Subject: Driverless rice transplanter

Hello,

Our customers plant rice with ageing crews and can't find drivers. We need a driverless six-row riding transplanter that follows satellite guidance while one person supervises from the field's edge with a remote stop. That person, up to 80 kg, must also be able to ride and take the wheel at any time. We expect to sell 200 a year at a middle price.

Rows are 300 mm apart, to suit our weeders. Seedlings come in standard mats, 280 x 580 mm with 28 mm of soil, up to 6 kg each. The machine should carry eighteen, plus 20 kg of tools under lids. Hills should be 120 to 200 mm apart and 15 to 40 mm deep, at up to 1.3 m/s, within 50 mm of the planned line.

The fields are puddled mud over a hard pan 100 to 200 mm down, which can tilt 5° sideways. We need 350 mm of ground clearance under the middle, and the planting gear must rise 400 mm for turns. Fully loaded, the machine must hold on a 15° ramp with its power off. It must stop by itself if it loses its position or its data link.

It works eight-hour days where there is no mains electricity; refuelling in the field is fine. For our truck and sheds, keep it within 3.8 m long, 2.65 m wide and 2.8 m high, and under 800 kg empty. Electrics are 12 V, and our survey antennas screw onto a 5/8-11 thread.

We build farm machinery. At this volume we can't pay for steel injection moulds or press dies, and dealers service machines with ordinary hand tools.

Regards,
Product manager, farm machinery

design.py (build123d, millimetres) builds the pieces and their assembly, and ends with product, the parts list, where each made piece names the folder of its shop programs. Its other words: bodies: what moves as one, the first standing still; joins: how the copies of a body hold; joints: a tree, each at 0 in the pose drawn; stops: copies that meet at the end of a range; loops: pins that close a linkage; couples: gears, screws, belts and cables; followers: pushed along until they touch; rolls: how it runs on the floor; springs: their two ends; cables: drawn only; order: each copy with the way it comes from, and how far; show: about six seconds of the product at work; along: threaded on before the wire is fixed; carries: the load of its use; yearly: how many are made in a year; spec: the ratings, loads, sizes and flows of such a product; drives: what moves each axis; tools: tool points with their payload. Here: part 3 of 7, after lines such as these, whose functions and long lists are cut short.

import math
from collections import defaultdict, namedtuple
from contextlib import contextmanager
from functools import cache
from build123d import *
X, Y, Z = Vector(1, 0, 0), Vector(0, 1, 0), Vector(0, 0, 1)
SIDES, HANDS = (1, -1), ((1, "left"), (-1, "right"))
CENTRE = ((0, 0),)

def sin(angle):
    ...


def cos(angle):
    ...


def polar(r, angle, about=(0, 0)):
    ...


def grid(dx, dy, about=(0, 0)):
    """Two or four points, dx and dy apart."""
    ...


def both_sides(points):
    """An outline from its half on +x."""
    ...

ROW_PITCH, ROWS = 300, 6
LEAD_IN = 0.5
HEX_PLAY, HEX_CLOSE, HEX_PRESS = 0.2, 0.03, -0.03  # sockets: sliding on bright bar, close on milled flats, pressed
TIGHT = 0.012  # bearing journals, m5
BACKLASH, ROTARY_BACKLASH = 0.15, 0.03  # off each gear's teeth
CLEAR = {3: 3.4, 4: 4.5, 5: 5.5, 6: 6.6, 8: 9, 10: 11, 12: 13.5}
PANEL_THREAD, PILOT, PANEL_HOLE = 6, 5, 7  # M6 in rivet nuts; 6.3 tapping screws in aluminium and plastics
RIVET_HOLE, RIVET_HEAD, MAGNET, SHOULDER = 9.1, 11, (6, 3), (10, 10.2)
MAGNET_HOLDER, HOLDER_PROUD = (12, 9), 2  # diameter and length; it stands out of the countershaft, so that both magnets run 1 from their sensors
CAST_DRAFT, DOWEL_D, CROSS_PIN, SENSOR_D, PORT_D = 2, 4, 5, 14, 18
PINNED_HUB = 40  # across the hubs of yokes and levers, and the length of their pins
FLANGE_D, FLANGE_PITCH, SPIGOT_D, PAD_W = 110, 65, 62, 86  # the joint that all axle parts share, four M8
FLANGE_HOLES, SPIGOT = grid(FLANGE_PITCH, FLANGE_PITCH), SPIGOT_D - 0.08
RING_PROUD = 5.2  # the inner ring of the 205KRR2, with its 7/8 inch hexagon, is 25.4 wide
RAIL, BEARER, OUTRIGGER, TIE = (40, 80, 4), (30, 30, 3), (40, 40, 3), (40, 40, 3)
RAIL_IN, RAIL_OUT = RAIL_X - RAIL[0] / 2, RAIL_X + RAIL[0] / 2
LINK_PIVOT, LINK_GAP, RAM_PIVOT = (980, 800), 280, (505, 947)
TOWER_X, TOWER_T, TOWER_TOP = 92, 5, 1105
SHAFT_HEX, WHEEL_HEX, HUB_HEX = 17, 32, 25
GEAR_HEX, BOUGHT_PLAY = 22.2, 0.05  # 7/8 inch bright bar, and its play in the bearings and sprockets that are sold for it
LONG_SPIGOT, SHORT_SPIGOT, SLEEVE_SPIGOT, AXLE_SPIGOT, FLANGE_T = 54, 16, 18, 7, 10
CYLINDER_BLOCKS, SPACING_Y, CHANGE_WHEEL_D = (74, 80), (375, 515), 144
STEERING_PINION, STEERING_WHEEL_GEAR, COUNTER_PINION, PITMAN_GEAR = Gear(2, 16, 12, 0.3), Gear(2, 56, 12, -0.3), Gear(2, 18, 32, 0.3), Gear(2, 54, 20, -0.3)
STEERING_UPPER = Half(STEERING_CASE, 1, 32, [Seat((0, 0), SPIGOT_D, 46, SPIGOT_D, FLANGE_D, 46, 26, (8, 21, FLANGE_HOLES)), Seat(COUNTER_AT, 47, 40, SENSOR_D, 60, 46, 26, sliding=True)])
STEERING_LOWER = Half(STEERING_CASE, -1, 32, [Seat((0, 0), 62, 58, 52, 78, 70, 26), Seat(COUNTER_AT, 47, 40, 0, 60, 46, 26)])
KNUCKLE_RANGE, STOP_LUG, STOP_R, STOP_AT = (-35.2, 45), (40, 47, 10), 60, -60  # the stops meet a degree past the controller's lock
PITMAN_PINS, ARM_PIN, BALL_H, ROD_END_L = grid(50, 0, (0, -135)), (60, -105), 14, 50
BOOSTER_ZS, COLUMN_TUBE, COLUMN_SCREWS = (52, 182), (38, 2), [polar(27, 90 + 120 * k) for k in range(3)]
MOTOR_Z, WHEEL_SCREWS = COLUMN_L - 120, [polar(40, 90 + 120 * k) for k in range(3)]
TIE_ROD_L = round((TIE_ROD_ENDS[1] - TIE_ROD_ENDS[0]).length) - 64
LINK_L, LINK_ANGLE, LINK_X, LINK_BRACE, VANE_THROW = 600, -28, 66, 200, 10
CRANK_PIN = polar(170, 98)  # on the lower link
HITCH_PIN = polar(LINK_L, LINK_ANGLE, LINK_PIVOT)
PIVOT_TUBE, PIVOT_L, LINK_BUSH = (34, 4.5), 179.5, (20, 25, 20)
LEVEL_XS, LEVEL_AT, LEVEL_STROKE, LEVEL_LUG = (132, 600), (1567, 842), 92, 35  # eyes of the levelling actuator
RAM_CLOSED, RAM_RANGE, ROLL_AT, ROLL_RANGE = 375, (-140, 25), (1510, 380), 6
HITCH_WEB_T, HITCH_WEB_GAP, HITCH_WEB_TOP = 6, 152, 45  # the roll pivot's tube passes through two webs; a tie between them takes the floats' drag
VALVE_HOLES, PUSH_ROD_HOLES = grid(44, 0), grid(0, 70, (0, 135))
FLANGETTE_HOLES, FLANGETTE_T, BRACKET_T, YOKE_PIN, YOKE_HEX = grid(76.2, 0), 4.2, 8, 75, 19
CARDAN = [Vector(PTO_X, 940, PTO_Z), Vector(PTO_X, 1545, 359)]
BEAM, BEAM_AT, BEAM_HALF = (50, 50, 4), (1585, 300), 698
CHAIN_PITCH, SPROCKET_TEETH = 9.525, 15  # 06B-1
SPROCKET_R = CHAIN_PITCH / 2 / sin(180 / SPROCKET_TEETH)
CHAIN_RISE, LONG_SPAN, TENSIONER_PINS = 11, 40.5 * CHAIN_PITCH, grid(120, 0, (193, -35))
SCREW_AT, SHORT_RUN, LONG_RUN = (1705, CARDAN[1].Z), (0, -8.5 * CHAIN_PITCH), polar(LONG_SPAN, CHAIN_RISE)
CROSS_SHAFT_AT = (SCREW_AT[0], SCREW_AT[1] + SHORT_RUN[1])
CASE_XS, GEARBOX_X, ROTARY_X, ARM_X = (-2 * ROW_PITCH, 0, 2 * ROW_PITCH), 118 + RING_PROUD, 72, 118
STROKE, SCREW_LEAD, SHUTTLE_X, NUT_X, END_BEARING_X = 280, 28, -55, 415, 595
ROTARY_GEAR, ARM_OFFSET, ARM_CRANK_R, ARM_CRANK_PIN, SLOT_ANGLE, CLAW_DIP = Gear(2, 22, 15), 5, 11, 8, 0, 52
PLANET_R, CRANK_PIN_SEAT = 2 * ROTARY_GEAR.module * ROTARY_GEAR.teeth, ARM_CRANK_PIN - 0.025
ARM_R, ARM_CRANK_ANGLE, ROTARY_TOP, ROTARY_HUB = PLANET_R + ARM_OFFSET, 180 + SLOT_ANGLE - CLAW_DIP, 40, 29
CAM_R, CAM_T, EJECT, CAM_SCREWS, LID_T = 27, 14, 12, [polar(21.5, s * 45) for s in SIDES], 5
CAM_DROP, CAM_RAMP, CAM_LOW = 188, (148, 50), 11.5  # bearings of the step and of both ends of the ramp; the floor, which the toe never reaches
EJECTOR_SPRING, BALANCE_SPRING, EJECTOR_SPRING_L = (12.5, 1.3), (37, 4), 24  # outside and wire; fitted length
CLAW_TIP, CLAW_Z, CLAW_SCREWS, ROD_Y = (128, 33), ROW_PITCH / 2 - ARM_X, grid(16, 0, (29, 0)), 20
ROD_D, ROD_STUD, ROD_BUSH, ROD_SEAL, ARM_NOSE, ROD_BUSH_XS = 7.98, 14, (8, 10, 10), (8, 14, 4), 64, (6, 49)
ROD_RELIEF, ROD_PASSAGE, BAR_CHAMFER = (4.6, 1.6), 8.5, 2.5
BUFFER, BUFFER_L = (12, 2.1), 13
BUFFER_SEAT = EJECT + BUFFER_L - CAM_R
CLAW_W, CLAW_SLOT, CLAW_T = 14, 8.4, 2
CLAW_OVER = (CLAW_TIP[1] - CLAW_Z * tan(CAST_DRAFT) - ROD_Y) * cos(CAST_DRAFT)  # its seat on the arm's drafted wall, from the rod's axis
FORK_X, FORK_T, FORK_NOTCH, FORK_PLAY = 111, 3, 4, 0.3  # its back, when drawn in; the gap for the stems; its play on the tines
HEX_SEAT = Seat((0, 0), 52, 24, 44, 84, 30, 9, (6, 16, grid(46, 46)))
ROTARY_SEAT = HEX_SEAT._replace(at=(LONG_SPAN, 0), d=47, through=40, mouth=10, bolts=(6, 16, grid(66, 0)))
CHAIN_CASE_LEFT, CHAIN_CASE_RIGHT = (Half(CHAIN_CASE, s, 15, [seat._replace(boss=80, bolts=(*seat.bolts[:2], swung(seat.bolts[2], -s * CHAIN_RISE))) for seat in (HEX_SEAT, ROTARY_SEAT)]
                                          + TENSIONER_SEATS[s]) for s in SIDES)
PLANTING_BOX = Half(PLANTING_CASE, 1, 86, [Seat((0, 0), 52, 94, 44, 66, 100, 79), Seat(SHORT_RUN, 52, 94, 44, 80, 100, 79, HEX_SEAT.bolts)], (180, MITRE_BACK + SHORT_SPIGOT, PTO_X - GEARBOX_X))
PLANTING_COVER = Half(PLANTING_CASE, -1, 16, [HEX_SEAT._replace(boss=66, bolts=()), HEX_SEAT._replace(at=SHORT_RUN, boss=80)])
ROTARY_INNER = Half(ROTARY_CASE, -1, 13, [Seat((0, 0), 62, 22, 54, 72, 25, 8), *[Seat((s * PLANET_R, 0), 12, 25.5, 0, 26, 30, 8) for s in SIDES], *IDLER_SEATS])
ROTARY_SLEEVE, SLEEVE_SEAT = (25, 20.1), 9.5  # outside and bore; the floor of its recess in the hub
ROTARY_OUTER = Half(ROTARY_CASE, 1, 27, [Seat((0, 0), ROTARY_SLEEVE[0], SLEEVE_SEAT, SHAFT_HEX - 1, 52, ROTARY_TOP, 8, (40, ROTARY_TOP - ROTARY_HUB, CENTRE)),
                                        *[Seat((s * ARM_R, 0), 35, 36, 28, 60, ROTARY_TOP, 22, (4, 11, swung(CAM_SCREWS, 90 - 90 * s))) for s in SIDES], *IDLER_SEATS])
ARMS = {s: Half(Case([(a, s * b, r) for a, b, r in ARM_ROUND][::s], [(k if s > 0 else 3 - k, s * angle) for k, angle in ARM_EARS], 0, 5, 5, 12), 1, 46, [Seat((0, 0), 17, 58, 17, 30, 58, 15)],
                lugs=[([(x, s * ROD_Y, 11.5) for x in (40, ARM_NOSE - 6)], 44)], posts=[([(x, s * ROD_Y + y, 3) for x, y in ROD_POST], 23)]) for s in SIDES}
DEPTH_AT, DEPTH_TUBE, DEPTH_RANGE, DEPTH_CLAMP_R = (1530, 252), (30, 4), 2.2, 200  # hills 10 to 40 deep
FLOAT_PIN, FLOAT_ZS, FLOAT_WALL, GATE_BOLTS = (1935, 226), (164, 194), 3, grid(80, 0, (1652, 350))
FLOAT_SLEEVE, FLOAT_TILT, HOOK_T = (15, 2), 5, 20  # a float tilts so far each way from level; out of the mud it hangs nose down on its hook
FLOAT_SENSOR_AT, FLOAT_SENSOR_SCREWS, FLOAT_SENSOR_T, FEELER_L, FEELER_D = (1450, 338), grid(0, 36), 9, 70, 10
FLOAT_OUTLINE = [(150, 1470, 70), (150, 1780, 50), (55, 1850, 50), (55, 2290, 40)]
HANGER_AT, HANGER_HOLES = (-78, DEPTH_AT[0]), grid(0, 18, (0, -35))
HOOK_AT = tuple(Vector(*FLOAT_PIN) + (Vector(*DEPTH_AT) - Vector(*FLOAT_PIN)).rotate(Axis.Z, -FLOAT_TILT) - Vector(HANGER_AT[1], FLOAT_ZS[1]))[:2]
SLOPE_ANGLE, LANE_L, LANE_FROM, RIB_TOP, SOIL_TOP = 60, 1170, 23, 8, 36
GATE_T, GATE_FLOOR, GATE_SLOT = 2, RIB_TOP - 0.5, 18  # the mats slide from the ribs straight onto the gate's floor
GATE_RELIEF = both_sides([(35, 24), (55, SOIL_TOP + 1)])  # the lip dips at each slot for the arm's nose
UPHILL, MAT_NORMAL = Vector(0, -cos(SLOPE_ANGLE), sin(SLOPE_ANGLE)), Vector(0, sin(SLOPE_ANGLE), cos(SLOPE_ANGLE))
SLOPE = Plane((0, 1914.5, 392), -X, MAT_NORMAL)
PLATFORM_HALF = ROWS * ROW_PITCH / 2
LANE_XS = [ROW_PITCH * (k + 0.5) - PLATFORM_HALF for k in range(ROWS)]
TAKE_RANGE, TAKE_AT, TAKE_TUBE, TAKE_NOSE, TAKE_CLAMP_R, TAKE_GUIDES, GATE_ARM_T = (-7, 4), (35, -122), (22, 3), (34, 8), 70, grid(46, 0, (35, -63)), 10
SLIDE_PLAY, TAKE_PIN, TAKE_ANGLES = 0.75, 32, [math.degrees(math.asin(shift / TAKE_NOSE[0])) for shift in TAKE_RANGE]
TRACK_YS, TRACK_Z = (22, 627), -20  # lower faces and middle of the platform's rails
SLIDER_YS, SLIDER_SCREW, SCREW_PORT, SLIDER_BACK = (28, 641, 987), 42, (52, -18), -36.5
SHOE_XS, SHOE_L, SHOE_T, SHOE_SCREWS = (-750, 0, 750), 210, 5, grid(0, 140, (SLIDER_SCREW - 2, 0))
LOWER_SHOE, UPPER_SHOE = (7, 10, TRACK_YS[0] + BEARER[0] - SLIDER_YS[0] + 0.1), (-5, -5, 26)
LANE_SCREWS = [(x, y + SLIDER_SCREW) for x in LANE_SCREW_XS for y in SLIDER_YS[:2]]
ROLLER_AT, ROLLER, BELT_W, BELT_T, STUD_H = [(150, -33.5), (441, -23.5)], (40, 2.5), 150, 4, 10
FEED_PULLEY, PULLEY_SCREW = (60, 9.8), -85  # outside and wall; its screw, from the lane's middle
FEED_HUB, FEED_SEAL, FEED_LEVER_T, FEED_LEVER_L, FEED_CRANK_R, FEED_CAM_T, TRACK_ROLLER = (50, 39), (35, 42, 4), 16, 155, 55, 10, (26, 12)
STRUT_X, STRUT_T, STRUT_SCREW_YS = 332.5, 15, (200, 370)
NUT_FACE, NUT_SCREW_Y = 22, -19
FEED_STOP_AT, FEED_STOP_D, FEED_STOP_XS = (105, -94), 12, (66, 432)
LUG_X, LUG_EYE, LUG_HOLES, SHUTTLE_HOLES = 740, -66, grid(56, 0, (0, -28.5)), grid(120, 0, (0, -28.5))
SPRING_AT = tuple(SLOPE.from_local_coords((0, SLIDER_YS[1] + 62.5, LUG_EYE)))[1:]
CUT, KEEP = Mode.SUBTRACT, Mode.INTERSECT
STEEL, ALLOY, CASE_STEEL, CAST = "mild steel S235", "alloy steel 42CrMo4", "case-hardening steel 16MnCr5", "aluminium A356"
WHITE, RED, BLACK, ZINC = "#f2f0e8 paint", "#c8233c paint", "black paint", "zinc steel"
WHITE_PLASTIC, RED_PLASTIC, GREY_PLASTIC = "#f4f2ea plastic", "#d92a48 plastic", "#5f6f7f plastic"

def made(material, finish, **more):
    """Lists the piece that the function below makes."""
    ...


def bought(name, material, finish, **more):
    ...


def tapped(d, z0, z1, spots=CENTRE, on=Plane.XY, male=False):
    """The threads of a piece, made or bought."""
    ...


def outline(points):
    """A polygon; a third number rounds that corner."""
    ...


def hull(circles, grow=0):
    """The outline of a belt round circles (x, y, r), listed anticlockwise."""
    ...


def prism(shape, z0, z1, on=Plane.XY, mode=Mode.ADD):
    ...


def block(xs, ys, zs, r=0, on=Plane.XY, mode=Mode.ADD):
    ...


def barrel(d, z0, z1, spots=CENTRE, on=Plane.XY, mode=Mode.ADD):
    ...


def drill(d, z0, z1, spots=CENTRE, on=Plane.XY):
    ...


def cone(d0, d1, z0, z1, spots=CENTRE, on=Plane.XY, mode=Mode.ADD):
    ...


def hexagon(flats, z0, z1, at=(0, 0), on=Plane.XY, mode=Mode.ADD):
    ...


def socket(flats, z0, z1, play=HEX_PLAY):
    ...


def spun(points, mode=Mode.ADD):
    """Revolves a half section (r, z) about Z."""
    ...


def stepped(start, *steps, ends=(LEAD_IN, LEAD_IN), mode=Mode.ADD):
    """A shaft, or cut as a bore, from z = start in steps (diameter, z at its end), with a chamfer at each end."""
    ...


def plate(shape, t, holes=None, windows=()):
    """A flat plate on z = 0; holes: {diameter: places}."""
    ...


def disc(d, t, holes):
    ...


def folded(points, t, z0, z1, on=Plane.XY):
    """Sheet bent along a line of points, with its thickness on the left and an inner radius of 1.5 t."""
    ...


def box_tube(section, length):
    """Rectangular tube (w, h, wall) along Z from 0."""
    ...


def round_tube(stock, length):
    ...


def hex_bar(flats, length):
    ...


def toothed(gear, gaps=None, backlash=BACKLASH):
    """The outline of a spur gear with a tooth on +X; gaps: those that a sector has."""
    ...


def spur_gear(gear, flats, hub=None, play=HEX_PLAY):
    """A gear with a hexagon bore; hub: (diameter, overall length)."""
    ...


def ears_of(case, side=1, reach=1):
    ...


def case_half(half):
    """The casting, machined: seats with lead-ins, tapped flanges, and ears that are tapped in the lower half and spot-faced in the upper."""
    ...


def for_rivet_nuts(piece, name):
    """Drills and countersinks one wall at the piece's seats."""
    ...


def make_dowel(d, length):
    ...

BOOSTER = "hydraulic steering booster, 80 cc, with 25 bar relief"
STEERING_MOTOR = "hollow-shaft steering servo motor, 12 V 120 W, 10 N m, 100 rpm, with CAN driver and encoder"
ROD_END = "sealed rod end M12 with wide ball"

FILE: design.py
@made(CAST, "aluminium")
def make_steering_case_upper():
    return case_half(STEERING_UPPER)


@made(CAST, "aluminium")
def make_steering_case_lower():
    return case_half(STEERING_LOWER)


@made(STEEL, BLACK)
def make_steering_bracket():
    with BuildPart() as part:
        folded([(-RAIL_IN, 150), (-RAIL_IN, 0), (RAIL_IN, 0), (RAIL_IN, 150)], 6, -50, 50, Plane.XZ)
        drill(SPIGOT_D + 0.5, 0, 6)
        drill(CLEAR[8], 0, 6, FLANGE_HOLES)
    return part.part


@made(STEEL, BLACK)
def make_steering_rib():
    return plate(both_sides([(RAIL_IN - 16, 0), (RAIL_IN - 16, 12), (70, 40, 30)]), 6)


@made(CASE_STEEL, "steel")
def make_steering_pinion():
    with BuildPart() as part:
        add(spur_gear(STEERING_PINION, SHAFT_HEX, (28, 24)))
        drill(CROSS_PIN, -20, 20, [(0, 18)], Plane.XZ)
    return part.part


@made(CASE_STEEL, "steel")
def make_counter_wheel():
    return spur_gear(STEERING_WHEEL_GEAR, GEAR_HEX, (31, 16))


@made(CASE_STEEL, "steel")
def make_counter_pinion():
    """All hexagons between the angle sensor and the wheels are pressed, which leaves 0.3 degrees of backlash."""
    return spur_gear(COUNTER_PINION, GEAR_HEX, (31, 36), HEX_PRESS)


@made(CASE_STEEL, "steel")
def make_pitman_gear():
    return spur_gear(PITMAN_GEAR, WHEEL_HEX, (44, 24), HEX_PRESS)


@made(ALLOY, "steel")
def make_countershaft():
    with BuildPart() as part:
        hexagon(GEAR_HEX, -26, 26)
        stepped(-39, (20 + TIGHT, 39))
        drill(MAGNET_HOLDER[0], 39 + HOLDER_PROUD - MAGNET_HOLDER[1], 39)
    return part.part


@made(ALLOY, "steel")
def make_pitman_shaft():
    with BuildPart() as part:
        hexagon(WHEEL_HEX, 3, 26)
        barrel(30 + TIGHT, 26, 74)
        hexagon(HUB_HEX, 74, 89)
        drill(10, 3, 25)
        drill(10, 67, 89)
    return part.part


@made("steel C45", BLACK)
def make_pitman():
    with BuildPart() as part:
        add(plate(hull([(0, 0, 27), *[(*p, 16) for p in PITMAN_PINS]]), 16, {12: PITMAN_PINS, 36: [(0, -85)]}))
        socket(HUB_HEX, 0, 16, HEX_PRESS)
    return part.part


@made("structural steel S355", BLACK)
def make_steering_arm():
    return plate(hull([(0, 0, 58), (*ARM_PIN, 17)]), 12, {76.5: CENTRE, CLEAR[8]: FLANGE_HOLES, 12: [ARM_PIN]})


@made("structural steel S355", BLACK)
def make_lock_lug():
    width, height, t = STOP_LUG
    return plate(both_sides([(width / 2, 0), (width / 2, height)]), t)


@made("structural steel S355", BLACK)
def make_lock_plate():
    """Its horns stop the lug on the steering arm."""
    with BuildPart() as part:
        add(disc(114, 6, {78: CENTRE, CLEAR[8]: FLANGE_HOLES}))
        for s, lock in zip((-1, 1), KNUCKLE_RANGE):
            face = STOP_LUG[0] / 2
            prism([(50, s * face), (STOP_R + STOP_LUG[2], s * face), (STOP_R + STOP_LUG[2], s * (face + 12), 4), (32, s * (face + 25))], 0, 6, Plane(spin(STOP_AT + lock + s)))
    return part.part


@made("steel C45", ZINC, threads=tapped(12, 0, 33, male=True) + tapped(12, TIE_ROD_L, TIE_ROD_L - 33, male=True))
def make_tie_rod():
    with BuildPart() as part:
        stepped(0, (12, TIE_ROD_L), ends=(1, 1))
        hexagon(SHAFT_HEX, 37, TIE_ROD_L - 37)
    return part.part


@bought(ROD_END, "steel", ZINC, threads=tapped(12, ROD_END_L, 24, on=Plane.YZ))
def make_rod_end():
    with BuildPart() as part:
        barrel(32, -6, 6)
        barrel(11, 12, 22, on=Plane.YZ)
        barrel(19, 20, ROD_END_L, on=Plane.YZ)
        Sphere(11.2, mode=CUT)
        drill(12, 24, ROD_END_L, on=Plane.YZ)
    return part.part


@bought(ROD_END, "steel", "steel")
def make_rod_end_ball():
    with BuildPart() as part:
        Sphere(11.1)
        barrel(15, -BALL_H, BALL_H)
        drill(12.1, -BALL_H, BALL_H)
    return part.part


@bought(BOOSTER, "cast iron", BLACK, grams=3300, threads=tapped(6, BOOSTER_ZS[1], BOOSTER_ZS[1] - 14, COLUMN_SCREWS))
def make_booster():
    low, high = BOOSTER_ZS
    with BuildPart() as part:
        stepped(38, (SPIGOT, low), (74, high))
        block((-43, 43), (-43, 43), (low, low + FLANGE_T), 10)
        block((-22, 22), (0, 46), (high - 60, high - 10), 4)
        drill(30.2, 38, high)
        drill(50.2, 89.9, 110.1)
        drill(CLEAR[8], low, low + FLANGE_T, FLANGE_HOLES)
        drill(6, high - 14, high, COLUMN_SCREWS)
    return part.part


@bought(BOOSTER, "steel", "steel", grams=800)
def make_booster_shaft():
    with BuildPart() as part:
        barrel(30, 34, BOOSTER_ZS[1])
        barrel(50, 90, 110)
        hexagon(SHAFT_HEX, 10, 34)
        socket(SHAFT_HEX, BOOSTER_ZS[1] - 30, BOOSTER_ZS[1])
        drill(CROSS_PIN, -20, 20, [(0, 28)], Plane.XZ)
    return part.part


@made(STEEL, BLACK)
def make_column_tube():
    return round_tube(COLUMN_TUBE, MOTOR_Z - BOOSTER_ZS[1] - 12)


@made(STEEL, BLACK)
def make_column_flange():
    return disc(68, 6, {24: CENTRE, CLEAR[6]: COLUMN_SCREWS})


@made("steel C45", ZINC)
def make_steering_shaft():
    return hex_bar(SHAFT_HEX, MOTOR_Z + 79 - BOOSTER_ZS[1])


@bought(STEERING_MOTOR, "aluminium", "#202226 paint", grams=3400, threads=tapped(6, 0, 14, COLUMN_SCREWS))
def make_steering_motor():
    with BuildPart() as part:
        spun([(17.2, 0), (80, 0, 8), (93, 20, 10), (93, 49.5), (17.2, 49.5)])
        drill(6, 0, 14, COLUMN_SCREWS)
    return part.part


@bought(STEERING_MOTOR, "aluminium", RED, grams=1400, threads=tapped(6, 61, 50, WHEEL_SCREWS))
def make_steering_rotor():
    with BuildPart() as part:
        stepped(1, (34, 50), (190, 61))
        socket(SHAFT_HEX, 1, 50)
        drill(6, 50, 61, WHEEL_SCREWS)
    return part.part


@bought("three-spoke steering wheel, 360 mm", "PP", "#2c2f34 plastic", grams=1300)
def make_steering_wheel():
    with BuildPart() as part:
        spun([(0, -59), (92, -59), (92, -32, 12), (55, -22), (0, -22)])
        spun([(150, -15, 13), (180, -15, 13), (180, 15, 13), (150, 15, 13)])
        for angle in (20, 160, 270):
            prism([(60, -50), (166, -12), (166, -3), (60, -34)], -16, 16, Plane(Rot(0, 0, angle) * Plane.XZ.location))
        drill(CLEAR[6], -59, 0, WHEEL_SCREWS)
        drill(12, -48, 0, WHEEL_SCREWS)
    return part.part


# Lift

@made(STEEL, BLACK)
def make_pivot_tube():
    return round_tube(PIVOT_TUBE, PIVOT_L)


@made("structural steel S355", BLACK)
def make_lower_link():
    return plate(hull([(0, 0, 28), (LINK_BRACE, -4, 32), (LINK_L, 0, 26), (LINK_BRACE, 4, 32)]), 8, {PIVOT_TUBE[0] + 0.3: [(0, 0), (LINK_BRACE, 0), (LINK_L, 0)]})


@made("structural steel S355", BLACK)
def make_top_link():
    return plate(hull([(0, 0, 25), (LINK_L, 0, 25)]), 5, {PIVOT_TUBE[0] + 0.3: [(0, 0), (LINK_L, 0)]})


@made("structural steel S355", BLACK)
def make_bell_crank():
    return plate(hull([(0, 0, 27), (LINK_BRACE, 0, 27), (*CRANK_PIN, 21)]), 8, {PIVOT_TUBE[0] + 0.3: [(0, 0), (LINK_BRACE, 0)], 20.2: [CRANK_PIN], 76: [(55, 55)]})


@made(STEEL, BLACK)
def make_lift_vane():
    """Its eccentric edge uncovers the sensor as the links rise."""
    return disc(102, 3, {PIVOT_TUBE[0] + 0.3: [(VANE_THROW, 0)]})


@made("structural steel S355", BLACK)
def make_hitch_plate():
    """Its toe stops the unit's roll."""
    y, z = HITCH_PIN
    toe = ROLL_AT[1] - (ROLL_AT[1] - BEAM_AT[1] - BEAM[1] / 2 - (TOWER_X + TOWER_T) * sin(ROLL_RANGE)) / cos(ROLL_RANGE)
    edge = [(1422, 384, 5), (1545, 384, 10), (1570, toe), (1598, toe), (1598, 435, 30), (y + 40, 560), (y + 40, 780), *[(LEVEL_AT[0] + 12, LEVEL_AT[1] + dz, 4) for dz in (-24, 24)], (y + 25, 905, 20), (SPRING_AT[0] + 11, SPRING_AT[1] + 13, 8),
            (SPRING_AT[0] - 13, SPRING_AT[1] + 13, 8), (y - 32, 900, 30), (y - 32, 490, 40), (1422, 428, 5)]
    return plate(edge, TOWER_T, {20.2: [(y, z), (y, z + LINK_GAP)], 9: [SPRING_AT]})


@made("structural steel S355", BLACK)
def make_hitch_web():
    """Carries one end of the roll pivot's tube, edgewise, to both hitch plates."""
    return plate(both_sides([(0, -34, 60), (TOWER_X, 8), (TOWER_X, HITCH_WEB_TOP)]), HITCH_WEB_T, {PIVOT_TUBE[0] + 0.3: CENTRE})


def headed_pin(length):
    with BuildPart() as part:
        stepped(-4, (28, 0), (19.95, length))
        drill(10, length - 21, length)
    return part.part


@made("steel C45", ZINC)
def make_link_pin():
    return headed_pin(2 * (TOWER_X + TOWER_T))


@made("steel C45", ZINC)
def make_ram_pin():
    return headed_pin(42)


RAM = "lift ram: hydraulic cylinder, bore 40, rod 25, stroke 200, with hand lock, normally closed 12 V holding valve and breather"
VALVE = "three-way hydraulic spool valve, 25 L/min, with 140 bar relief and lowering throttle"
PUSH_ROD = "electric push rod actuator, 12 V 20 W, 200 N, 16 mm, with position feedback"


@bought(RAM, "steel", BLACK, grams=2600)
def make_ram_barrel():
    with BuildPart() as part:
        barrel(40, -12.5, 12.5, on=Plane.YZ)
        stepped(14, (24, 26), (50, 340))
        barrel(22, -35, 0, [(0, 46), (0, 274)], Plane.XZ)
        drill(40.1, 42, 275)
        drill(25.1, 275, 340)
        drill(20.1, -13, 13, on=Plane.YZ)
    return part.part


@bought(RAM, "steel", "chrome", grams=1650)
def make_ram_rod():
    with BuildPart() as part:
        barrel(40, -12.5, 12.5, on=Plane.YZ)
        stepped(42.5 - RAM_CLOSED, (40, 74.5 - RAM_CLOSED), (25, -24), (22, -14))
        drill(20.1, -13, 13, on=Plane.YZ)
    return part.part


@made(STEEL, BLACK)
def make_valve_plate():
    return plate([(x, y, 8) for x, y in ((-95, -38), (40, -38), (40, 195), (-30, 195), (-95, 120))], 4, {CLEAR[6]: VALVE_HOLES + PUSH_ROD_HOLES})


SPOOL = Plane((0, 0, 22), X, Y)

@bought(VALVE, "cast iron", BLACK, grams=1100, threads=tapped(6, 0, 14, VALVE_HOLES))
def make_lift_valve():
    with BuildPart() as part:
        block((-32, 32), (-28, 28), (0, 46), 5)
        barrel(20, 46, 56, grid(32, 28))
        drill(14.1, -28, 28, on=SPOOL)
        drill(6, 0, 14, VALVE_HOLES)
    return part.part


@bought(VALVE, "steel", "chrome", grams=100, threads=tapped(6, 50, 36, on=SPOOL))
def make_valve_spool():
    with BuildPart() as part:
        barrel(14, -20, 50, on=SPOOL)
        drill(6, 36, 50, on=SPOOL)
    return part.part


@bought(PUSH_ROD, "aluminium", "aluminium", grams=500, threads=tapped(6, 0, 14, PUSH_ROD_HOLES))
def make_valve_actuator():
    with BuildPart() as part:
        block((-17, 17), (85, 190), (0, 40), 4)
        barrel(36, 110, 190, [(0, -32)], SPOOL)
        drill(12.1, 85, 160, on=SPOOL)
        drill(6, 0, 14, PUSH_ROD_HOLES)
    return part.part


@bought(PUSH_ROD, "steel", "chrome", grams=80, threads=tapped(6, 50, 40, on=SPOOL, male=True))
def make_valve_actuator_rod():
    with BuildPart() as part:
        barrel(12, 50, 150, on=SPOOL)
        barrel(6, 40, 50, on=SPOOL)
    return part.part


LEVELLER = "self-locking linear actuator, 12 V 60 W, 1000 N, 40 mm/s, stroke 100, IP69K, with CAN driver and position feedback"


@made(STEEL, BLACK)
def make_leveller_lug():
    return plate([(-LEVEL_LUG, -20), (14, -14, 12), (14, 14, 12), (-LEVEL_LUG, 20)], BRACKET_T, {8: CENTRE})


def leveller_eye():
    prism(hull([(0, 0, 11), (0, 20, 9)]), -5, 5, Plane.XZ)
    drill(SHOULDER[0] + 0.05, -5, 5, on=Plane.XZ)


@bought(LEVELLER, "aluminium", "aluminium", grams=1500)
def make_leveller():
    with BuildPart() as part:
        leveller_eye()
        prism(hull([(0, 0, 21), (42, 0, 21)]), 22, 62)
        barrel(36, 62, 330)
        barrel(38, 62, 150, [(42, 0)])
        drill(20.1, 130, 330)
    return part.part


@bought(LEVELLER, "stainless steel 304", "stainless steel", grams=350)
def make_leveller_rod():
    with BuildPart() as part:
        leveller_eye()
        barrel(20, 20, 285)
    return part.part


# Planting drive
JOINTED_SHAFT = "telescopic cardan shaft, 100 N m, 35 degrees"
FLANGE_BEARING = "insert bearing 205 with hexagon bore 7/8 inch and set screws, in two-bolt flangettes 52MST"
SHUTTLE_SCREW = "self-reversing lead screw 28 x 28, stroke 280, with follower"


def fork(hub_end):
    """Its ears lie on X, and its hub along Z."""
    for s in SIDES:
        prism(hull([(0, 0, 11), (0, 36, 9)]), s * 22, s * 30, Plane.YZ)
    block((-30, 30), (-9, 9), (34, 46))
    barrel(PINNED_HUB, 40, hub_end)
    drill(12.1, -30, 30, on=Plane.YZ)


@bought(JOINTED_SHAFT, "steel", BLACK)
def make_front_yoke():
    with BuildPart() as part:
        fork(92)
        socket(GEAR_HEX, 56, 92)
        drill(CROSS_PIN, -20, 20, [(0, YOKE_PIN)], Plane.XZ)
    return part.part


@bought(JOINTED_SHAFT, "steel", BLACK)
def make_rear_yoke():
    with BuildPart() as part:
        fork(90)
        socket(YOKE_HEX, 56, 90, HEX_CLOSE)
        drill(CROSS_PIN, -20, 20, [(0, YOKE_PIN)], Plane.XZ)
    return part.part


@bought(JOINTED_SHAFT, "steel", "steel")
def make_cardan_cross():
    with BuildPart() as part:
        block((-10, 10), (-10, 10), (-9, 9), 4)
        for on in (Plane.YZ, Plane.XZ):
            barrel(15, -21.9, 21.9, on=on)
            barrel(12, -30, 30, on=on)
    return part.part


@bought(JOINTED_SHAFT, "steel", BLACK)
def make_cardan_tube():
    with BuildPart() as part:
        fork(60)
        barrel(26, 60, 440)
        socket(SHAFT_HEX, 70, 440)
    return part.part


@bought(JOINTED_SHAFT, "steel", BLACK)
def make_cardan_bar():
    with BuildPart() as part:
        fork(60)
        hexagon(SHAFT_HEX, 60, 380)
    return part.part


@bought(FLANGE_BEARING, "steel", ZINC, grams=170)
def make_flange_bearing():
    middle = FLANGETTE_T / 2
    with BuildPart() as part:
        prism(hull([(*FLANGETTE_HOLES[1], 9.5), (0, 1, 34.5), (*FLANGETTE_HOLES[0], 9.5), (0, -1, 34.5)]), 0, FLANGETTE_T)
        stepped(middle - 8.5, (56, middle + 8.5), ends=(2, 2))
        drill(36.1, -10, 20)
        drill(40.1, middle - 3.1, middle + 3.1)
        drill(CLEAR[8], 0, FLANGETTE_T, FLANGETTE_HOLES)
    return part.part


@bought(FLANGE_BEARING, "steel", "steel", grams=100)
def make_flange_bearing_ring():
    middle = FLANGETTE_T / 2
    with BuildPart() as part:
        barrel(36, middle - 7.5, middle + 19)
        barrel(40, middle - 3, middle + 3)
        socket(GEAR_HEX, -10, 25, BOUGHT_PLAY)
    return part.part


def sprocket(half):
    with BuildPart() as part:
        barrel(49.7, -2.65, 2.65)
        drill(6.5, -3, 3, [polar(SPROCKET_R, 360 * k / SPROCKET_TEETH) for k in range(SPROCKET_TEETH)])
        barrel(34, -half, half)
        socket(GEAR_HEX, -half, half, BOUGHT_PLAY)
    return part.part


@bought("sprocket 06B-1, 15 teeth, hexagon bore 7/8 inch", "steel", "blackened steel")
def make_sprocket():
    return sprocket(HEX_SEAT.mouth - RING_PROUD)


@bought("sprocket 06B-1, 15 teeth, hexagon bore 7/8 inch, hub 20 wide", "steel", "blackened steel")
def make_rotary_sprocket():
    return sprocket(ROTARY_SEAT.mouth)


def roller_chain(run):
    wheels = [(0, 0, SPROCKET_R), (*run, SPROCKET_R)]
    with BuildPart() as part:
        prism(hull(wheels, 4.1), -6, 6)
        prism(hull(wheels, -4.1), -6, 6, mode=CUT)
        prism(hull(wheels, 2), -2.86, 2.86, mode=CUT)
    return part.part


@bought("endless 06B-1 roller chain of 96 links", "steel", "blackened steel")
def make_long_chain():
    return roller_chain(LONG_RUN)


@bought("endless 06B-1 roller chain of 32 links", "steel", "blackened steel")
def make_short_chain():
    return roller_chain(SHORT_RUN)


@bought("bow-spring tensioner for 06B chain, 120 between its eyes, 14 of travel", "spring steel", "blackened steel", flexible=True, grams=15)
def make_chain_tensioner():
    """Free, its bow stands 14 higher; it presses on the slack run."""
    (front, y), (rear, _) = TENSIONER_PINS
    with BuildPart() as part:
        with BuildSketch():
            with BuildLine():
                top, under = (ThreePointArc((front, y + 2.8 - t), ((front + rear) / 2, -SPROCKET_R - 4.1 - t), (rear, y + 2.8 - t)) for t in (0, 0.6))
                for end in (0, 1):
                    Line(top @ end, under @ end)
            make_face()
        extrude(amount=9.5, both=True)
        barrel(DOWEL_D + 1.8, -9.5, 9.5, TENSIONER_PINS)
        drill(DOWEL_D + 0.1, -9.5, 9.5, TENSIONER_PINS)
    return part.part


@bought(SHUTTLE_SCREW, "steel", "steel")
def make_shuttle_screw():
    half = STROKE / 2 + 20
    with BuildPart() as part:
        stepped(224, (38, NUT_X - half), (28, NUT_X + half), (38, NUT_X + half + 10))
        hexagon(GEAR_HEX, NUT_X, END_BEARING_X + 30)
        hexagon(GEAR_HEX, GEARBOX_X + 40, 224)
    return part.part


@bought(SHUTTLE_SCREW, "phosphor bronze", "bronze", threads=tapped(8, NUT_FACE - 5, 0, [(NUT_SCREW_Y, 0)], Plane.YZ))
def make_shuttle_follower():
    with BuildPart() as part:
        block((-20, NUT_FACE), (NUT_SCREW_Y - 10, 20), (-20, 20), 3)
        barrel(24, -34, 0, on=Plane.XZ)
        drill(28.1, -20, 20)
        drill(SHOULDER[0], NUT_FACE - 5, NUT_FACE, [(NUT_SCREW_Y, 0)], Plane.YZ)
        drill(8, 0, NUT_FACE, [(NUT_SCREW_Y, 0)], Plane.YZ)
    return part.part


@made(ALLOY, ZINC)
def make_planting_shaft():
    with BuildPart() as part:
        hexagon(GEAR_HEX, -18.5, CARDAN[0].Y - YOKE_PIN - SPACING_Y[1] + 29.5)
        drill(CROSS_PIN, -20, 20, on=Plane.XZ)
    return part.part


@made("steel C45", ZINC)
def make_cross_shaft():
    """A chamfer at each end leads it into the hexagons that it passes."""
    length = 2 * (CASE_XS[2] + HEX_SEAT.shoulder + RING_PROUD)
    with BuildPart() as part:
        hexagon(GEAR_HEX, 0, length)
        chamfer(part.edges().filter_by(Axis.Z, reverse=True), BAR_CHAMFER)
        for z in (0, length - 24):
            drill(10, z, z + 24)
    return part.part


@made(ALLOY, "steel")
def make_rotary_shaft():
    """It ends 1 short of each hub's face, so that the end bolts, at 30 N m, clamp hubs, sleeves, inner rings and sprocket as one with 16 kN."""
    neck, end = ROTARY_X + SLEEVE_SEAT - 1, ROTARY_X + ROTARY_HUB - 1
    with BuildPart() as part:
        hexagon(GEAR_HEX, 0.2 - ROTARY_SEAT.mouth, ROTARY_SEAT.mouth - 0.2)
        stepped(-neck, (19.9, -HEX_SEAT.shoulder), (20 + TIGHT, HEX_SEAT.shoulder), (19.9, neck), ends=(0, 0))
        for s in SIDES:
            hexagon(SHAFT_HEX, s * neck, s * end)
            drill(10, s * (end - 22), s * end)
    return part.part


@made("steel C45", "steel")
def make_rotary_sleeve():
    """It reaches from the bearing through the sun gear to the rotary case's hub."""
    return disc(ROTARY_SLEEVE[0] - 0.2, ROTARY_X + SLEEVE_SEAT - HEX_SEAT.shoulder, {ROTARY_SLEEVE[1]: CENTRE})


@made("structural steel S355", ZINC)
def make_feed_camshaft():
    return hex_bar(GEAR_HEX, END_BEARING_X + 30 + GEARBOX_X + 30)


def feed_crank():
    """Where the cams carry their rollers: they have just passed the feed lever when the platform turns back."""
    y, z = on_slope(*ROLLER_AT[0])
    return polar(FEED_CRANK_R, math.degrees(math.atan2(z - SCREW_AT[1], y - SCREW_AT[0])) + 80 - 360 * (STROKE / 2 - SHUTTLE_X) / SCREW_LEAD)


@made("structural steel S355", ZINC)
def make_feed_cam():
    with BuildPart() as part:
        add(plate(hull([(0, 0, 17), (*feed_crank(), 11)]), FEED_CAM_T, {10: [feed_crank()]}))
        socket(GEAR_HEX, 0, FEED_CAM_T)
    return part.part


@bought("sealed stainless track roller 26 x 12 on a stud M10", "stainless steel 420", "stainless steel", grams=55, threads=tapped(10, 0, -FEED_CAM_T, male=True))
def make_track_roller():
    with BuildPart() as part:
        stepped(-FEED_CAM_T, (10, 0), (17, 0.6), (TRACK_ROLLER[0], 0.6 + TRACK_ROLLER[1]))
        hexagon(5, 8, 13, mode=CUT)
    return part.part


@made(STEEL, "steel")
def make_sprocket_spacer():
    return round_tube((30, 2), 70)


@made(CAST, "aluminium")
def make_planting_box():
    return case_half(PLANTING_BOX)


@made(CAST, "aluminium")
def make_planting_box_cover():
    return case_half(PLANTING_COVER)


@made(CAST, "aluminium")
def make_chain_case_left():
    return case_half(CHAIN_CASE_LEFT)


@made(CAST, "aluminium")
def make_chain_case_right():
    return case_half(CHAIN_CASE_RIGHT)


# Rotary cases and planting arms

@made(CAST, "aluminium")
def make_rotary_case_inner():
    return case_half(ROTARY_INNER)


@made(CAST, "aluminium")
def make_rotary_case_outer():
    with BuildPart() as part:
        add(case_half(ROTARY_OUTER))
        socket(SHAFT_HEX, 0, ROTARY_HUB, HEX_CLOSE)
    return part.part


@made(CASE_STEEL, "steel")
def make_sun_gear():
    """It stands still: its hexagon dog sits in a plate on the chain case."""
    end = ROTARY_X + ROTARY_GEAR.width / 2 - HEX_SEAT.top
    with BuildPart() as part:
        prism(toothed(ROTARY_GEAR, backlash=ROTARY_BACKLASH), 0, ROTARY_GEAR.width)
        barrel(35 + TIGHT, 0, end - 7)
        hexagon(30, end - 7, end)
        drill(26, 0, end)
    return part.part


def rotary_timing():
    """The turns of sun and idler that give the planet's slot its angle."""
    idler = meshing(ROTARY_GEAR, ROTARY_GEAR, SLOT_ANGLE, 0)
    return meshing(ROTARY_GEAR, ROTARY_GEAR, idler, 0), idler


@made("steel C45", ZINC)
def make_sun_plate():
    with BuildPart() as part:
        add(plate(hull([(33, 0, 9), (0, 1, 26), (-33, 0, 9), (0, -1, 26)]), 6, {CLEAR[6]: grid(66, 0)}))
        hexagon(30 + HEX_CLOSE, 0, 6, on=Plane(spin(rotary_timing()[0])), mode=CUT)
    return part.part


@made(CASE_STEEL, "steel")
def make_idler_gear():
    return plate(toothed(ROTARY_GEAR, backlash=ROTARY_BACKLASH), ROTARY_GEAR.width, {12.05: CENTRE})


@made(CASE_STEEL, "steel")
def make_planet_gear():
    half, top = ARM_CRANK_PIN / 2 + 0.02, ROTARY_GEAR.width + 5
    with BuildPart() as part:
        prism(toothed(ROTARY_GEAR, backlash=ROTARY_BACKLASH), 0, ROTARY_GEAR.width)
        barrel(37, 0, top)
        drill(12.05, 0, top)
        block((-20, 20), (-half, half), (ROTARY_GEAR.width + 0.2, top), mode=CUT)
    return part.part


@made(ALLOY, "steel")
def make_arm_shaft():
    with BuildPart() as part:
        stepped(13, (38, 21), (22, 22), (17 + TIGHT, 37), (16.97, ARM_X - ROTARY_X + 58))
        drill(CRANK_PIN_SEAT, 13, 21, [(ARM_CRANK_R, 0)])
        cone(CRANK_PIN_SEAT, 0, 21, 23.4, [(ARM_CRANK_R, 0)], mode=CUT)
        drill(CROSS_PIN, -10, 10, [(0, ARM_X - ROTARY_X + 52)], Plane.XZ)
    return part.part


@bought("hardened dowel pin ISO 8734 8 x 12, 60 HRC", "bearing steel 100Cr6", "steel")
def make_crank_pin():
    return make_dowel(ARM_CRANK_PIN, 12)


@made(CASE_STEEL, "steel")
def make_ejector_cam():
    """A snail: the follower drops off its step just before the bottom of the stroke, and the ramp draws it back once the claw has left the hill."""
    low, (foot, crest) = CAM_LOW, CAM_RAMP
    with BuildPart() as part:
        with BuildSketch():
            with BuildLine():
                high = CenterArc((0, 0), CAM_R, CAM_DROP, 360 + crest - CAM_DROP)
                TangentArc(high @ 1, polar(low, foot), tangent=high % 1)
                CenterArc((0, 0), low, foot, CAM_DROP - foot)
                Line(polar(low, CAM_DROP), high @ 0)
            make_face()
        extrude(amount=CAM_T)
        drill(18, 0, CAM_T)
        drill(CLEAR[4], 0, CAM_T, CAM_SCREWS)
    return part.part


def claw_seat(side):
    normal = Vector(0, side * cos(CAST_DRAFT), sin(CAST_DRAFT))
    return Plane(Vector(0, side * ROD_Y, CLAW_Z) + normal * CLAW_OVER, X, normal)


def planting_arm(side):
    """The push rod runs in two bushes, and leaves the greased room only through the seal in the nose."""
    rod = [(side * ROD_Y, CLAW_Z)]
    with BuildPart() as part:
        add(case_half(ARMS[side]))
        block((ARM_NOSE, ARM_NOSE + 20), (-40, 40), (0, 60), mode=CUT)
        drill(ROD_PASSAGE, BUFFER_SEAT - 1, ARM_NOSE, rod, Plane.YZ)
        drill(ROD_BUSH[1], ROD_BUSH_XS[0] - 1.5, ARM_NOSE, rod, Plane.YZ)
        cone(ROD_PASSAGE - 1.5, ROD_BUSH[1], ROD_BUSH_XS[0] - 2.5, ROD_BUSH_XS[0] - 1.5, rod, Plane.YZ, CUT)
        drill(ROD_SEAL[1], ARM_NOSE - ROD_SEAL[2], ARM_NOSE, rod, Plane.YZ)
        drill(5, -6.5, 1, CLAW_SCREWS, claw_seat(side))
        drill(CROSS_PIN - TIGHT, -20, 20, [(0, 52)], Plane(spin(-side * ARM_CRANK_ANGLE) * Plane.XZ.location))
    return part.part


@bought("wrapped bronze bush 8 x 10 x 10", "phosphor bronze", "bronze")
def make_rod_bush():
    bore, outside, length = ROD_BUSH
    with BuildPart() as part:
        stepped(0, (outside, length), ends=(0.3, 0.3))
        drill(bore + 0.02, 0, length)
    return part.part


@made(CAST, "#b8242c paint")
def make_planting_arm_left():
    return planting_arm(-1)


@made(CAST, "#b8242c paint")
def make_planting_arm_right():
    return planting_arm(1)


@made(STEEL, ZINC)
def make_arm_lid():
    case = ARMS[1].case
    with BuildPart() as part:
        prism(hull(case.round, case.wall), 0, LID_T)
        barrel(77, 0, LID_T)
        barrel(16, 0, LID_T, ears_of(case))
        drill(2 * CAM_R + 1.5, 0, LID_T)
        drill(5, 0, LID_T, ears_of(case))
    return part.part


@bought("V-ring seal V-60A", "rubber NBR", "black rubber")
def make_arm_seal():
    """Its lip, 9 long when free, runs on the lid at z = 0."""
    with BuildPart() as part:
        spun([(29.8, -7), (35, -7), (35, -3), (31.5, -3), (37, -0.6), (36.6, 0.2), (29.8, -1.5)])
    return part.part


@made("stainless steel 420", "stainless steel")
def make_claw():
    """Its screws' slots set each row's bite to the gauge, and take up wear. The tines are parallel where the push fork runs between them."""
    tip, slots = CLAW_TIP[0], [hull([(x - 2, 0, CLEAR[5] / 2), (x + 2, 0, CLEAR[5] / 2)]) for x, _ in CLAW_SCREWS]
    edge = [(CLAW_W / 2, 11, 3), (CLAW_W / 2, tip - 12), (6, tip), (CLAW_SLOT / 2, tip), (CLAW_SLOT / 2, FORK_X - 4), (3, tip - 45, 2.5)]
    return plate([(x, y, *r) for y, x, *r in both_sides(edge)], CLAW_T, windows=slots)


@made("stainless steel 420", "stainless steel", threads=tapped(6, -ROD_STUD, -ROD_RELIEF[1], male=True))
def make_push_rod():
    """Hardened and ground. It is screwed into the follower up to its shoulder, and the stud's end centres the spring."""
    length = CAM_R + FORK_X
    with BuildPart() as part:
        stepped(-ROD_STUD, (6, -ROD_RELIEF[1]), (ROD_RELIEF[0], 0), (ROD_D, length), ends=(LEAD_IN, 0))
        drill(5, length - 10, length)
    return part.part


@made("stainless steel 420", "stainless steel")
def make_push_fork():
    """It straddles the stems. Its shoulders wipe the tines, and its two tongues clear the slot between them, which also keeps it from turning."""
    half, tongue, under, top = CLAW_W / 2, CLAW_SLOT / 2 - FORK_PLAY, CLAW_OVER - FORK_PLAY, CLAW_OVER + CLAW_T
    return plate(both_sides([(half, -6, 5), (half, under), (tongue, under), (tongue, top), (FORK_NOTCH / 2, top), (FORK_NOTCH / 2, 7, 1.5)]), FORK_T, {CLEAR[5]: CENTRE})


@made("TPU", "#d8a020 plastic")
def make_ejector_buffer():
    """Polyurethane of 92 Shore A, stretched over the rod. It takes the spring's 0.46 J in 2.2 mm, on the rod's own axis."""
    return round_tube(BUFFER, BUFFER_L)


@made("wear steel 450 HB", "blackened steel", threads=tapped(6, 0, 6, [(ROD_Y, CLAW_Z)]))
def make_cam_follower():
    """Its toe rides on the cam; its back slides along the arm's wall, so that it can't turn."""
    return plate([(0, 1), (0, 13.5, 1), (26.8, 13.5, 1), (26, 39.5, 3), (14.5, 39.5, 1), (14.5, 24, 2), (-5, 20, 2), (-5, 1)], 6, {6: [(ROD_Y, CLAW_Z)]})


@made("spring steel", "steel")
def make_ejector_spring():
    """It works between 29 and 48 N, a stress range of 290 MPa."""
    return round_tube(EJECTOR_SPRING, EJECTOR_SPRING_L)


# Frame of the planting unit

def on_slope(y, z):
    return tuple(SLOPE.from_local_coords((0, y, z)))[1:]


@made(STEEL, BLACK)
def make_planting_beam():
    return box_tube(BEAM, 2 * BEAM_HALF)


@made(STEEL, BLACK)
def make_roll_arm():
    return box_tube(BEAM, 150)


@made("structural steel S355", BLACK)
def make_roll_lug():
    return plate(both_sides([(25, BEAM_AT[1] + BEAM[1] / 2 - ROLL_AT[1]), (25, 24, 22)]), TOWER_T, {20.2: CENTRE})


@made(STEEL, BLACK)
def make_case_bracket():
    y, z = BEAM_AT[0] + BEAM[0] / 2 - CROSS_SHAFT_AT[0], BEAM_AT[1] - CROSS_SHAFT_AT[1]
    return plate([(y, z - 24), (-30, -33, 10), (33, -33, 9), (33, 33, 9), (-30, 33), (y, z + 24)], 5, {42: CENTRE, CLEAR[6]: grid(46, 46)})


@made("structural steel S355", BLACK)
def make_screw_bracket():
    """It takes the shuttle's thrust; its lower edge clears the chain case."""
    y, z = BEAM_AT[0] - SCREW_AT[0], BEAM_AT[1] + BEAM[1] / 2 - SCREW_AT[1]
    edge = [(y - 20, z), (y + 30, z), (-30, z), (-4, -37.4, 30), (52, -26, 6), (52, 14, 6), (y + 20, 14, 20)]
    return plate(edge, BRACKET_T, {CLEAR[8]: FLANGETTE_HOLES}, [hull([(0, 0, 28.7), (0, 40, 28.7)])])


@made(STEEL, BLACK)
def make_gate_arm():
    """It guides the lower rail's slide and bears the take shaft, whose lever is clamped in its slot."""
    y, z = BEAM_AT
    head = [(*on_slope(*p), 10) for p in ((-3, -80), (-3, -50), (72, -50), (122, -95), (122, -150))]
    with BuildSketch(mode=Mode.PRIVATE) as slot:
        with BuildLine():
            arc = CenterArc(on_slope(*TAKE_AT), TAKE_CLAMP_R, 180 - SLOPE_ANGLE + TAKE_ANGLES[0] + 0.2, TAKE_ANGLES[1] - TAKE_ANGLES[0] - 0.4)
        SlotArc(arc, 10.6)
    return plate([(y - 22, z + 25), (y + 25, z + 25), (y + 25, z - 22), (y + 95, z, 30), *head, (y + 55, z + 76), (y - 22, z + 76, 10)], GATE_ARM_T,
                 {CLEAR[10]: GATE_BOLTS, 8: [on_slope(*p) for p in TAKE_GUIDES], TAKE_TUBE[0] + 0.4: [on_slope(*TAKE_AT)], 44: [on_slope(66, -172)]}, [slot.sketch])


@made(STEEL, BLACK)
def make_rail_slide():
    """Welded under the lower rail; the take lever's nose stands in its notch."""
    (y, z), (reach, r), rail, under = TAKE_AT, TAKE_NOSE, TRACK_YS[0], TRACK_Z - BEARER[1] / 2
    notch = [(y + s * (r + 0.1), z + reach + dz) for s, dz in ((1, -8), (1, r + 1), (-1, r + 1), (-1, -8))]
    slots = [hull([(u - shift, v, SHOULDER[0] / 2 + 0.1) for shift in TAKE_RANGE]) for u, v in TAKE_GUIDES]
    return plate([(rail, TRACK_Z - 6), (rail, under), (rail + 13, under), (rail + 13, -50), (78, -50, 6), (78, z + reach - 8, 12), *notch, (-5, z + reach - 8, 12), (-5, -50, 10)], BRACKET_T, windows=slots)


@made(STEEL, ZINC)
def make_take_shaft():
    length = 2 * (BEAM_HALF + GATE_ARM_T + 4)
    pins = [x + s * GATE_ARM_T / 2 for s, stop in zip(SIDES, FEED_STOP_XS) for x in (s * BEAM_HALF, stop)]
    return drilled(round_tube(TAKE_TUBE, length), (CROSS_PIN, -20, 20, [(0, length / 2 + x) for x in pins], Plane.XZ))


@made(STEEL, ZINC)
def make_take_lever():
    reach, r = TAKE_NOSE
    shape = hull([(0, 0, PINNED_HUB / 2), (210, -20, 9), (TAKE_CLAMP_R, 0, 15)]) + hull([(0, 0, r - 2), (0, reach, r - 2)]) + Pos(0, reach) * Face(Wire.make_circle(r))
    return drilled(plate(shape, GATE_ARM_T, {TAKE_TUBE[0] + 0.2: CENTRE, 10.2: [(TAKE_CLAMP_R, 0)]}), (CROSS_PIN, -30, 30, [(0, GATE_ARM_T / 2)], Plane(spin(TAKE_PIN) * Plane.XZ.location)))


@made(STEEL, ZINC)
def make_feed_stop():
    """The feed lever's heel slides along it as the platform shuttles."""
    return disc(FEED_STOP_D, FEED_STOP_XS[1] - FEED_STOP_XS[0], {})


@made(STEEL, ZINC)
def make_feed_stop_arm():
    tip = tuple(Vector(FEED_STOP_AT) - Vector(TAKE_AT))[:2]
    arm = plate(hull([(0, 0, PINNED_HUB / 2), (*tip, 13)]), GATE_ARM_T, {TAKE_TUBE[0] + 0.3: CENTRE, FEED_STOP_D + 0.3: [tip]})
    return drilled(arm, (CROSS_PIN, -30, 30, [(0, GATE_ARM_T / 2)], Plane(spin(TAKE_PIN) * Plane.XZ.location)))


@made(STEEL, BLACK)
def make_platform_rail():
    return box_tube(BEARER, 2 * PLATFORM_HALF + STROKE)


@made(STEEL, BLACK)
def make_rail_post():
    top = on_slope(TRACK_YS[1], TRACK_Z - 2)[1] - BEAM_AT[1] - BEAM[1] / 2
    with BuildPart() as part:
        add(box_tube(BEARER, top + 20))
        split(bisect_by=Plane((0, 0, top), z_dir=UPHILL), keep=Keep.BOTTOM)
    return part.part


@made(STEEL, BLACK)
def make_gate():
    """The mats lie on its floor and stand on its lip, and its leg is welded to the rail. A claw passes through each slot, whose edges shear the block."""
    half, leg = PLATFORM_HALF + STROKE / 2, TRACK_YS[0] - GATE_T
    with BuildPart() as part:
        folded([(-GATE_T, SOIL_TOP), (-GATE_T, GATE_FLOOR - GATE_T), (leg, GATE_FLOOR - GATE_T), (leg, TRACK_Z - 5)], GATE_T, -half, half, Plane.YZ)
        for x in LANE_XS:
            block((x - GATE_SLOT / 2, x + GATE_SLOT / 2), (-5, TRACK_YS[0]), (-4, SOIL_TOP), mode=CUT)
            prism([(x + dx, z) for dx, z in GATE_RELIEF], -1, 5, Plane.XZ, CUT)
    return part.part


@made(STEEL, ZINC)
def make_spring_lug():
    return plate(both_sides([(12, LUG_EYE - 13, 8), (12, -44, 3), (40, -39, 6), (40, -18, 6)]), 5, {9: [(0, LUG_EYE)], PANEL_HOLE: LUG_HOLES})


def balance_length(side):
    return LUG_X + side * SHUTTLE_X - 12 - TOWER_X - TOWER_T


@made("stainless steel 304", "stainless steel")
def make_balance_spring_left():
    return round_tube(BALANCE_SPRING, balance_length(1))


@made("stainless steel 304", "stainless steel")
def make_balance_spring_right():
    """The same spring, stretched further."""
    return round_tube(BALANCE_SPRING, balance_length(-1))


@made("structural steel S355", BLACK)
def make_depth_shaft():
    return round_tube(DEPTH_TUBE, 2 * BEAM_HALF + 16)


@made("structural steel S355", BLACK)
def make_depth_lever():
    return plate(hull([(0, 0, 21), (0, DEPTH_CLAMP_R + 70, 12)]), 8, {DEPTH_TUBE[0] + 0.3: CENTRE, 10.2: [(0, DEPTH_CLAMP_R)]})


@made(STEEL, BLACK)
def make_depth_gate():
    """Carries the depth shaft; the lever is clamped in its slot."""
    (y, z), slot = DEPTH_AT, hull([(*polar(DEPTH_CLAMP_R, 90 + s * DEPTH_RANGE, (DEPTH_AT[0] + 0.3 * s, DEPTH_AT[1])), 5.3) for s in SIDES])
    return plate(hull([(y, z, 21), (*GATE_BOLTS[1], 17), (y, z + DEPTH_CLAMP_R, 26)]), 5, {DEPTH_TUBE[0] + 0.5: [DEPTH_AT], CLEAR[10]: GATE_BOLTS}, [slot])


@made("structural steel S355", BLACK)
def make_float_arm():
    """It dips under the cross shaft."""
    knee = (CROSS_SHAFT_AT[0], CROSS_SHAFT_AT[1] - 36, 14)
    return plate(hull([(*DEPTH_AT, 20), knee]) + hull([knee, (*FLOAT_PIN, 13)]), 5, {DEPTH_TUBE[0] + 0.3: [DEPTH_AT], 10.3: [FLOAT_PIN]})


def float_body(inset):
    low, high = FLOAT_ZS[0] + inset, FLOAT_ZS[1] - inset
    with BuildSketch(mode=Mode.PRIVATE) as plan:
        add(outline(both_sides(FLOAT_OUTLINE)))
        if inset:
            offset(amount=-inset)
    with BuildPart() as part:
        prism(plan.sketch, low, high)
        prism([(FLOAT_OUTLINE[0][1] - 20, low + 12), (FLOAT_OUTLINE[0][1] + 110, low, 300 - inset), (2400, low), (2400, 250), (1400, 250)], -200, 200, Plane.YZ, KEEP)
        fillet([e for e in part.edges() if abs((e % 0.5).Z) < 0.5 and not (abs((e % 0.5).X) > 0.999 and 1500 < e.center().Y < 1700)], 8 - inset)
    return part.part


@made("HDPE", "#e8d9a8 plastic")
def make_float():
    with BuildPart() as part:
        add(float_body(0))
        add(float_body(FLOAT_WALL), mode=CUT)
    return for_rivet_nuts(part.part, "Float")


@made(STEEL, ZINC)
def make_float_bracket():
    pin = FLOAT_PIN[1] - FLOAT_ZS[1]
    with BuildPart() as part:
        folded([(-44.5, pin + 16), (-44.5, 0), (44.5, 0), (44.5, pin + 16)], 3, -28, 28, Plane.XZ)
        drill(PANEL_HOLE, 0, 3, grid(0, 30))
        drill(FLOAT_SLEEVE[0] + 0.5, -50, 50, [(0, pin)], Plane.YZ)
    return part.part


@made("stainless steel 304", "stainless steel")
def make_float_sleeve():
    return round_tube(FLOAT_SLEEVE, 90)


@made(STEEL, ZINC)
def make_float_hanger():
    """A hook that catches the nose on the depth shaft when the unit is raised. The sensor's feeler lies on the middle one."""
    top = HOOK_AT[1] + DEPTH_TUBE[0] / 2
    with BuildPart() as part:
        folded([(-10, 0), (20, 0), (20, 20)], 3, 18, 54, Plane.XZ)
        prism([(-54, 20), (-18, 20), (-18, top, 5), (14, top, 3), (14, top + HOOK_T, 8), (-54, top + HOOK_T, 15)], 17, 20, Plane.YZ)
        drill(PANEL_HOLE, 0, 3, HANGER_HOLES)
    return part.part


FLOAT_SENSOR = "Hall lever sensor with return spring, 90 degrees, 5 V, output 0.3 to 3 V, IP69K"


@made(STEEL, BLACK)
def make_float_sensor_lug():
    return plate([(x, y, 5) for x, y in both_sides([(15, -50), (15, 26)])], BRACKET_T, {5: FLOAT_SENSOR_SCREWS})


@bought(FLOAT_SENSOR, "PA6-GF30", "black plastic", grams=50)
def make_float_sensor():
    with BuildPart() as part:
        prism(hull([(*p, 7) for p in FLOAT_SENSOR_SCREWS]), 0, FLOAT_SENSOR_T)
        barrel(26, 0, 14)
        stepped(3, (12.1, 7.1), (6.1, 14), ends=(0, 0), mode=CUT)
        drill(CLEAR[5], 0, FLOAT_SENSOR_T, FLOAT_SENSOR_SCREWS)
    return part.part


@bought(FLOAT_SENSOR, "stainless steel 304", "stainless steel", grams=40)
def make_float_feeler():
    """It turns 62 degrees for the 72 mm that the float's nose rises and falls."""
    with BuildPart() as part:
        stepped(3.1, (12, 7), (6, 16), ends=(0, 0))
        prism(hull([(0, 0, 8), (FEELER_L, 0, 6)]), 15, 18)
        barrel(FEELER_D, 18, 38, [(FEELER_L, 0)])
    return part.part


# Seedling platform

def lane_section():
    ribs = [p for x in (130, 95, 60, 20) for p in ((x + 3, 2.5), (x + 1.5, RIB_TOP), (x - 1.5, RIB_TOP), (x - 3, 2.5))]
    half = ROW_PITCH / 2
    return outline(both_sides([(half, 0), (half, 38), (half - 3, 38), (half - 4, 2.5), *ribs]))


def belt_window():
    """It guides the belt, and is wider beside the lower roller for the pulley's screw."""
    (low, _), (high, _) = ROLLER_AT
    guide, wide = BELT_W / 2 + 0.5, 12 - PULLEY_SCREW
    return outline([(x, y - LANE_FROM, 8) for x, y in both_sides([(wide, low - 40), (wide, low + 28), (guide, low + 28), (guide, high + 36)])])

@made("PVC", WHITE_PLASTIC)
def make_lane():
    with BuildPart() as part:
        prism(lane_section(), -LANE_L, 0, Plane.XZ)
        prism(belt_window(), 0, 10, mode=CUT)
        drill(PANEL_HOLE, 0, 3, [(x, y - LANE_FROM) for x, y in [*LANE_SCREWS, (0, SLIDER_YS[2] + SLIDER_SCREW)]] + [(s * (LANE_XS[4] - STRUT_X), y - LANE_FROM) for s in SIDES for y in STRUT_SCREW_YS])
    return part.part


@made("PP", "#e2607a plastic")
def make_lane_extension():
    return plate([(x, y, 8) for x, y in both_sides([(144, -30), (144, 205)])], 4, {PANEL_HOLE: CENTRE})


@bought("nylon spacer 18 x 7 x 5.5", "PA6", "white plastic")
def make_lane_spacer():
    return disc(18, RIB_TOP - 2.5, {PANEL_HOLE: CENTRE})


def slider_section():
    """A box with a screw port, and a solid corner for the screws of the shuttle arm."""
    y, z = SCREW_PORT
    with BuildSketch() as sketch:
        add(outline([(30, 0), (30, SLIDER_BACK), (60, SLIDER_BACK), (60, 0)]))
        add(outline([(32.5, -2.5), (32.5, SLIDER_BACK + 3), (y - 5, SLIDER_BACK + 3), (y - 5, z + 5), (57.5, z + 5), (57.5, -2.5)]), mode=CUT)
        with Locations(SCREW_PORT):
            Circle(PILOT / 2, mode=CUT)
    return sketch.sketch


def shoe_section(bearing, retaining, jaw):
    """A jaw round the rail, with a tail that is screwed to the slider's back."""
    top, under = TRACK_Z + BEARER[1] / 2 + 0.1, TRACK_Z - BEARER[1] / 2 - 0.6
    return outline([(bearing, 0), (bearing, top), (jaw, top), (jaw, under), (retaining, under), (retaining, SLIDER_BACK - SHOE_T), (47, SLIDER_BACK - SHOE_T), (47, SLIDER_BACK), (30, SLIDER_BACK), (30, 0)])


def shoe(lips):
    """A wear part: without its two screws it slides off along the rail."""
    with BuildPart() as part:
        prism(shoe_section(*lips), -SHOE_L / 2, SHOE_L / 2)
        drill(PANEL_HOLE, -SLIDER_BACK, SHOE_T - SLIDER_BACK, SHOE_SCREWS, Plane.XZ)
    return part.part


@made("HDPE", "black plastic")
def make_slide_shoe():
    return shoe(LOWER_SHOE)


@made("HDPE", "black plastic")
def make_upper_shoe():
    return shoe(UPPER_SHOE)
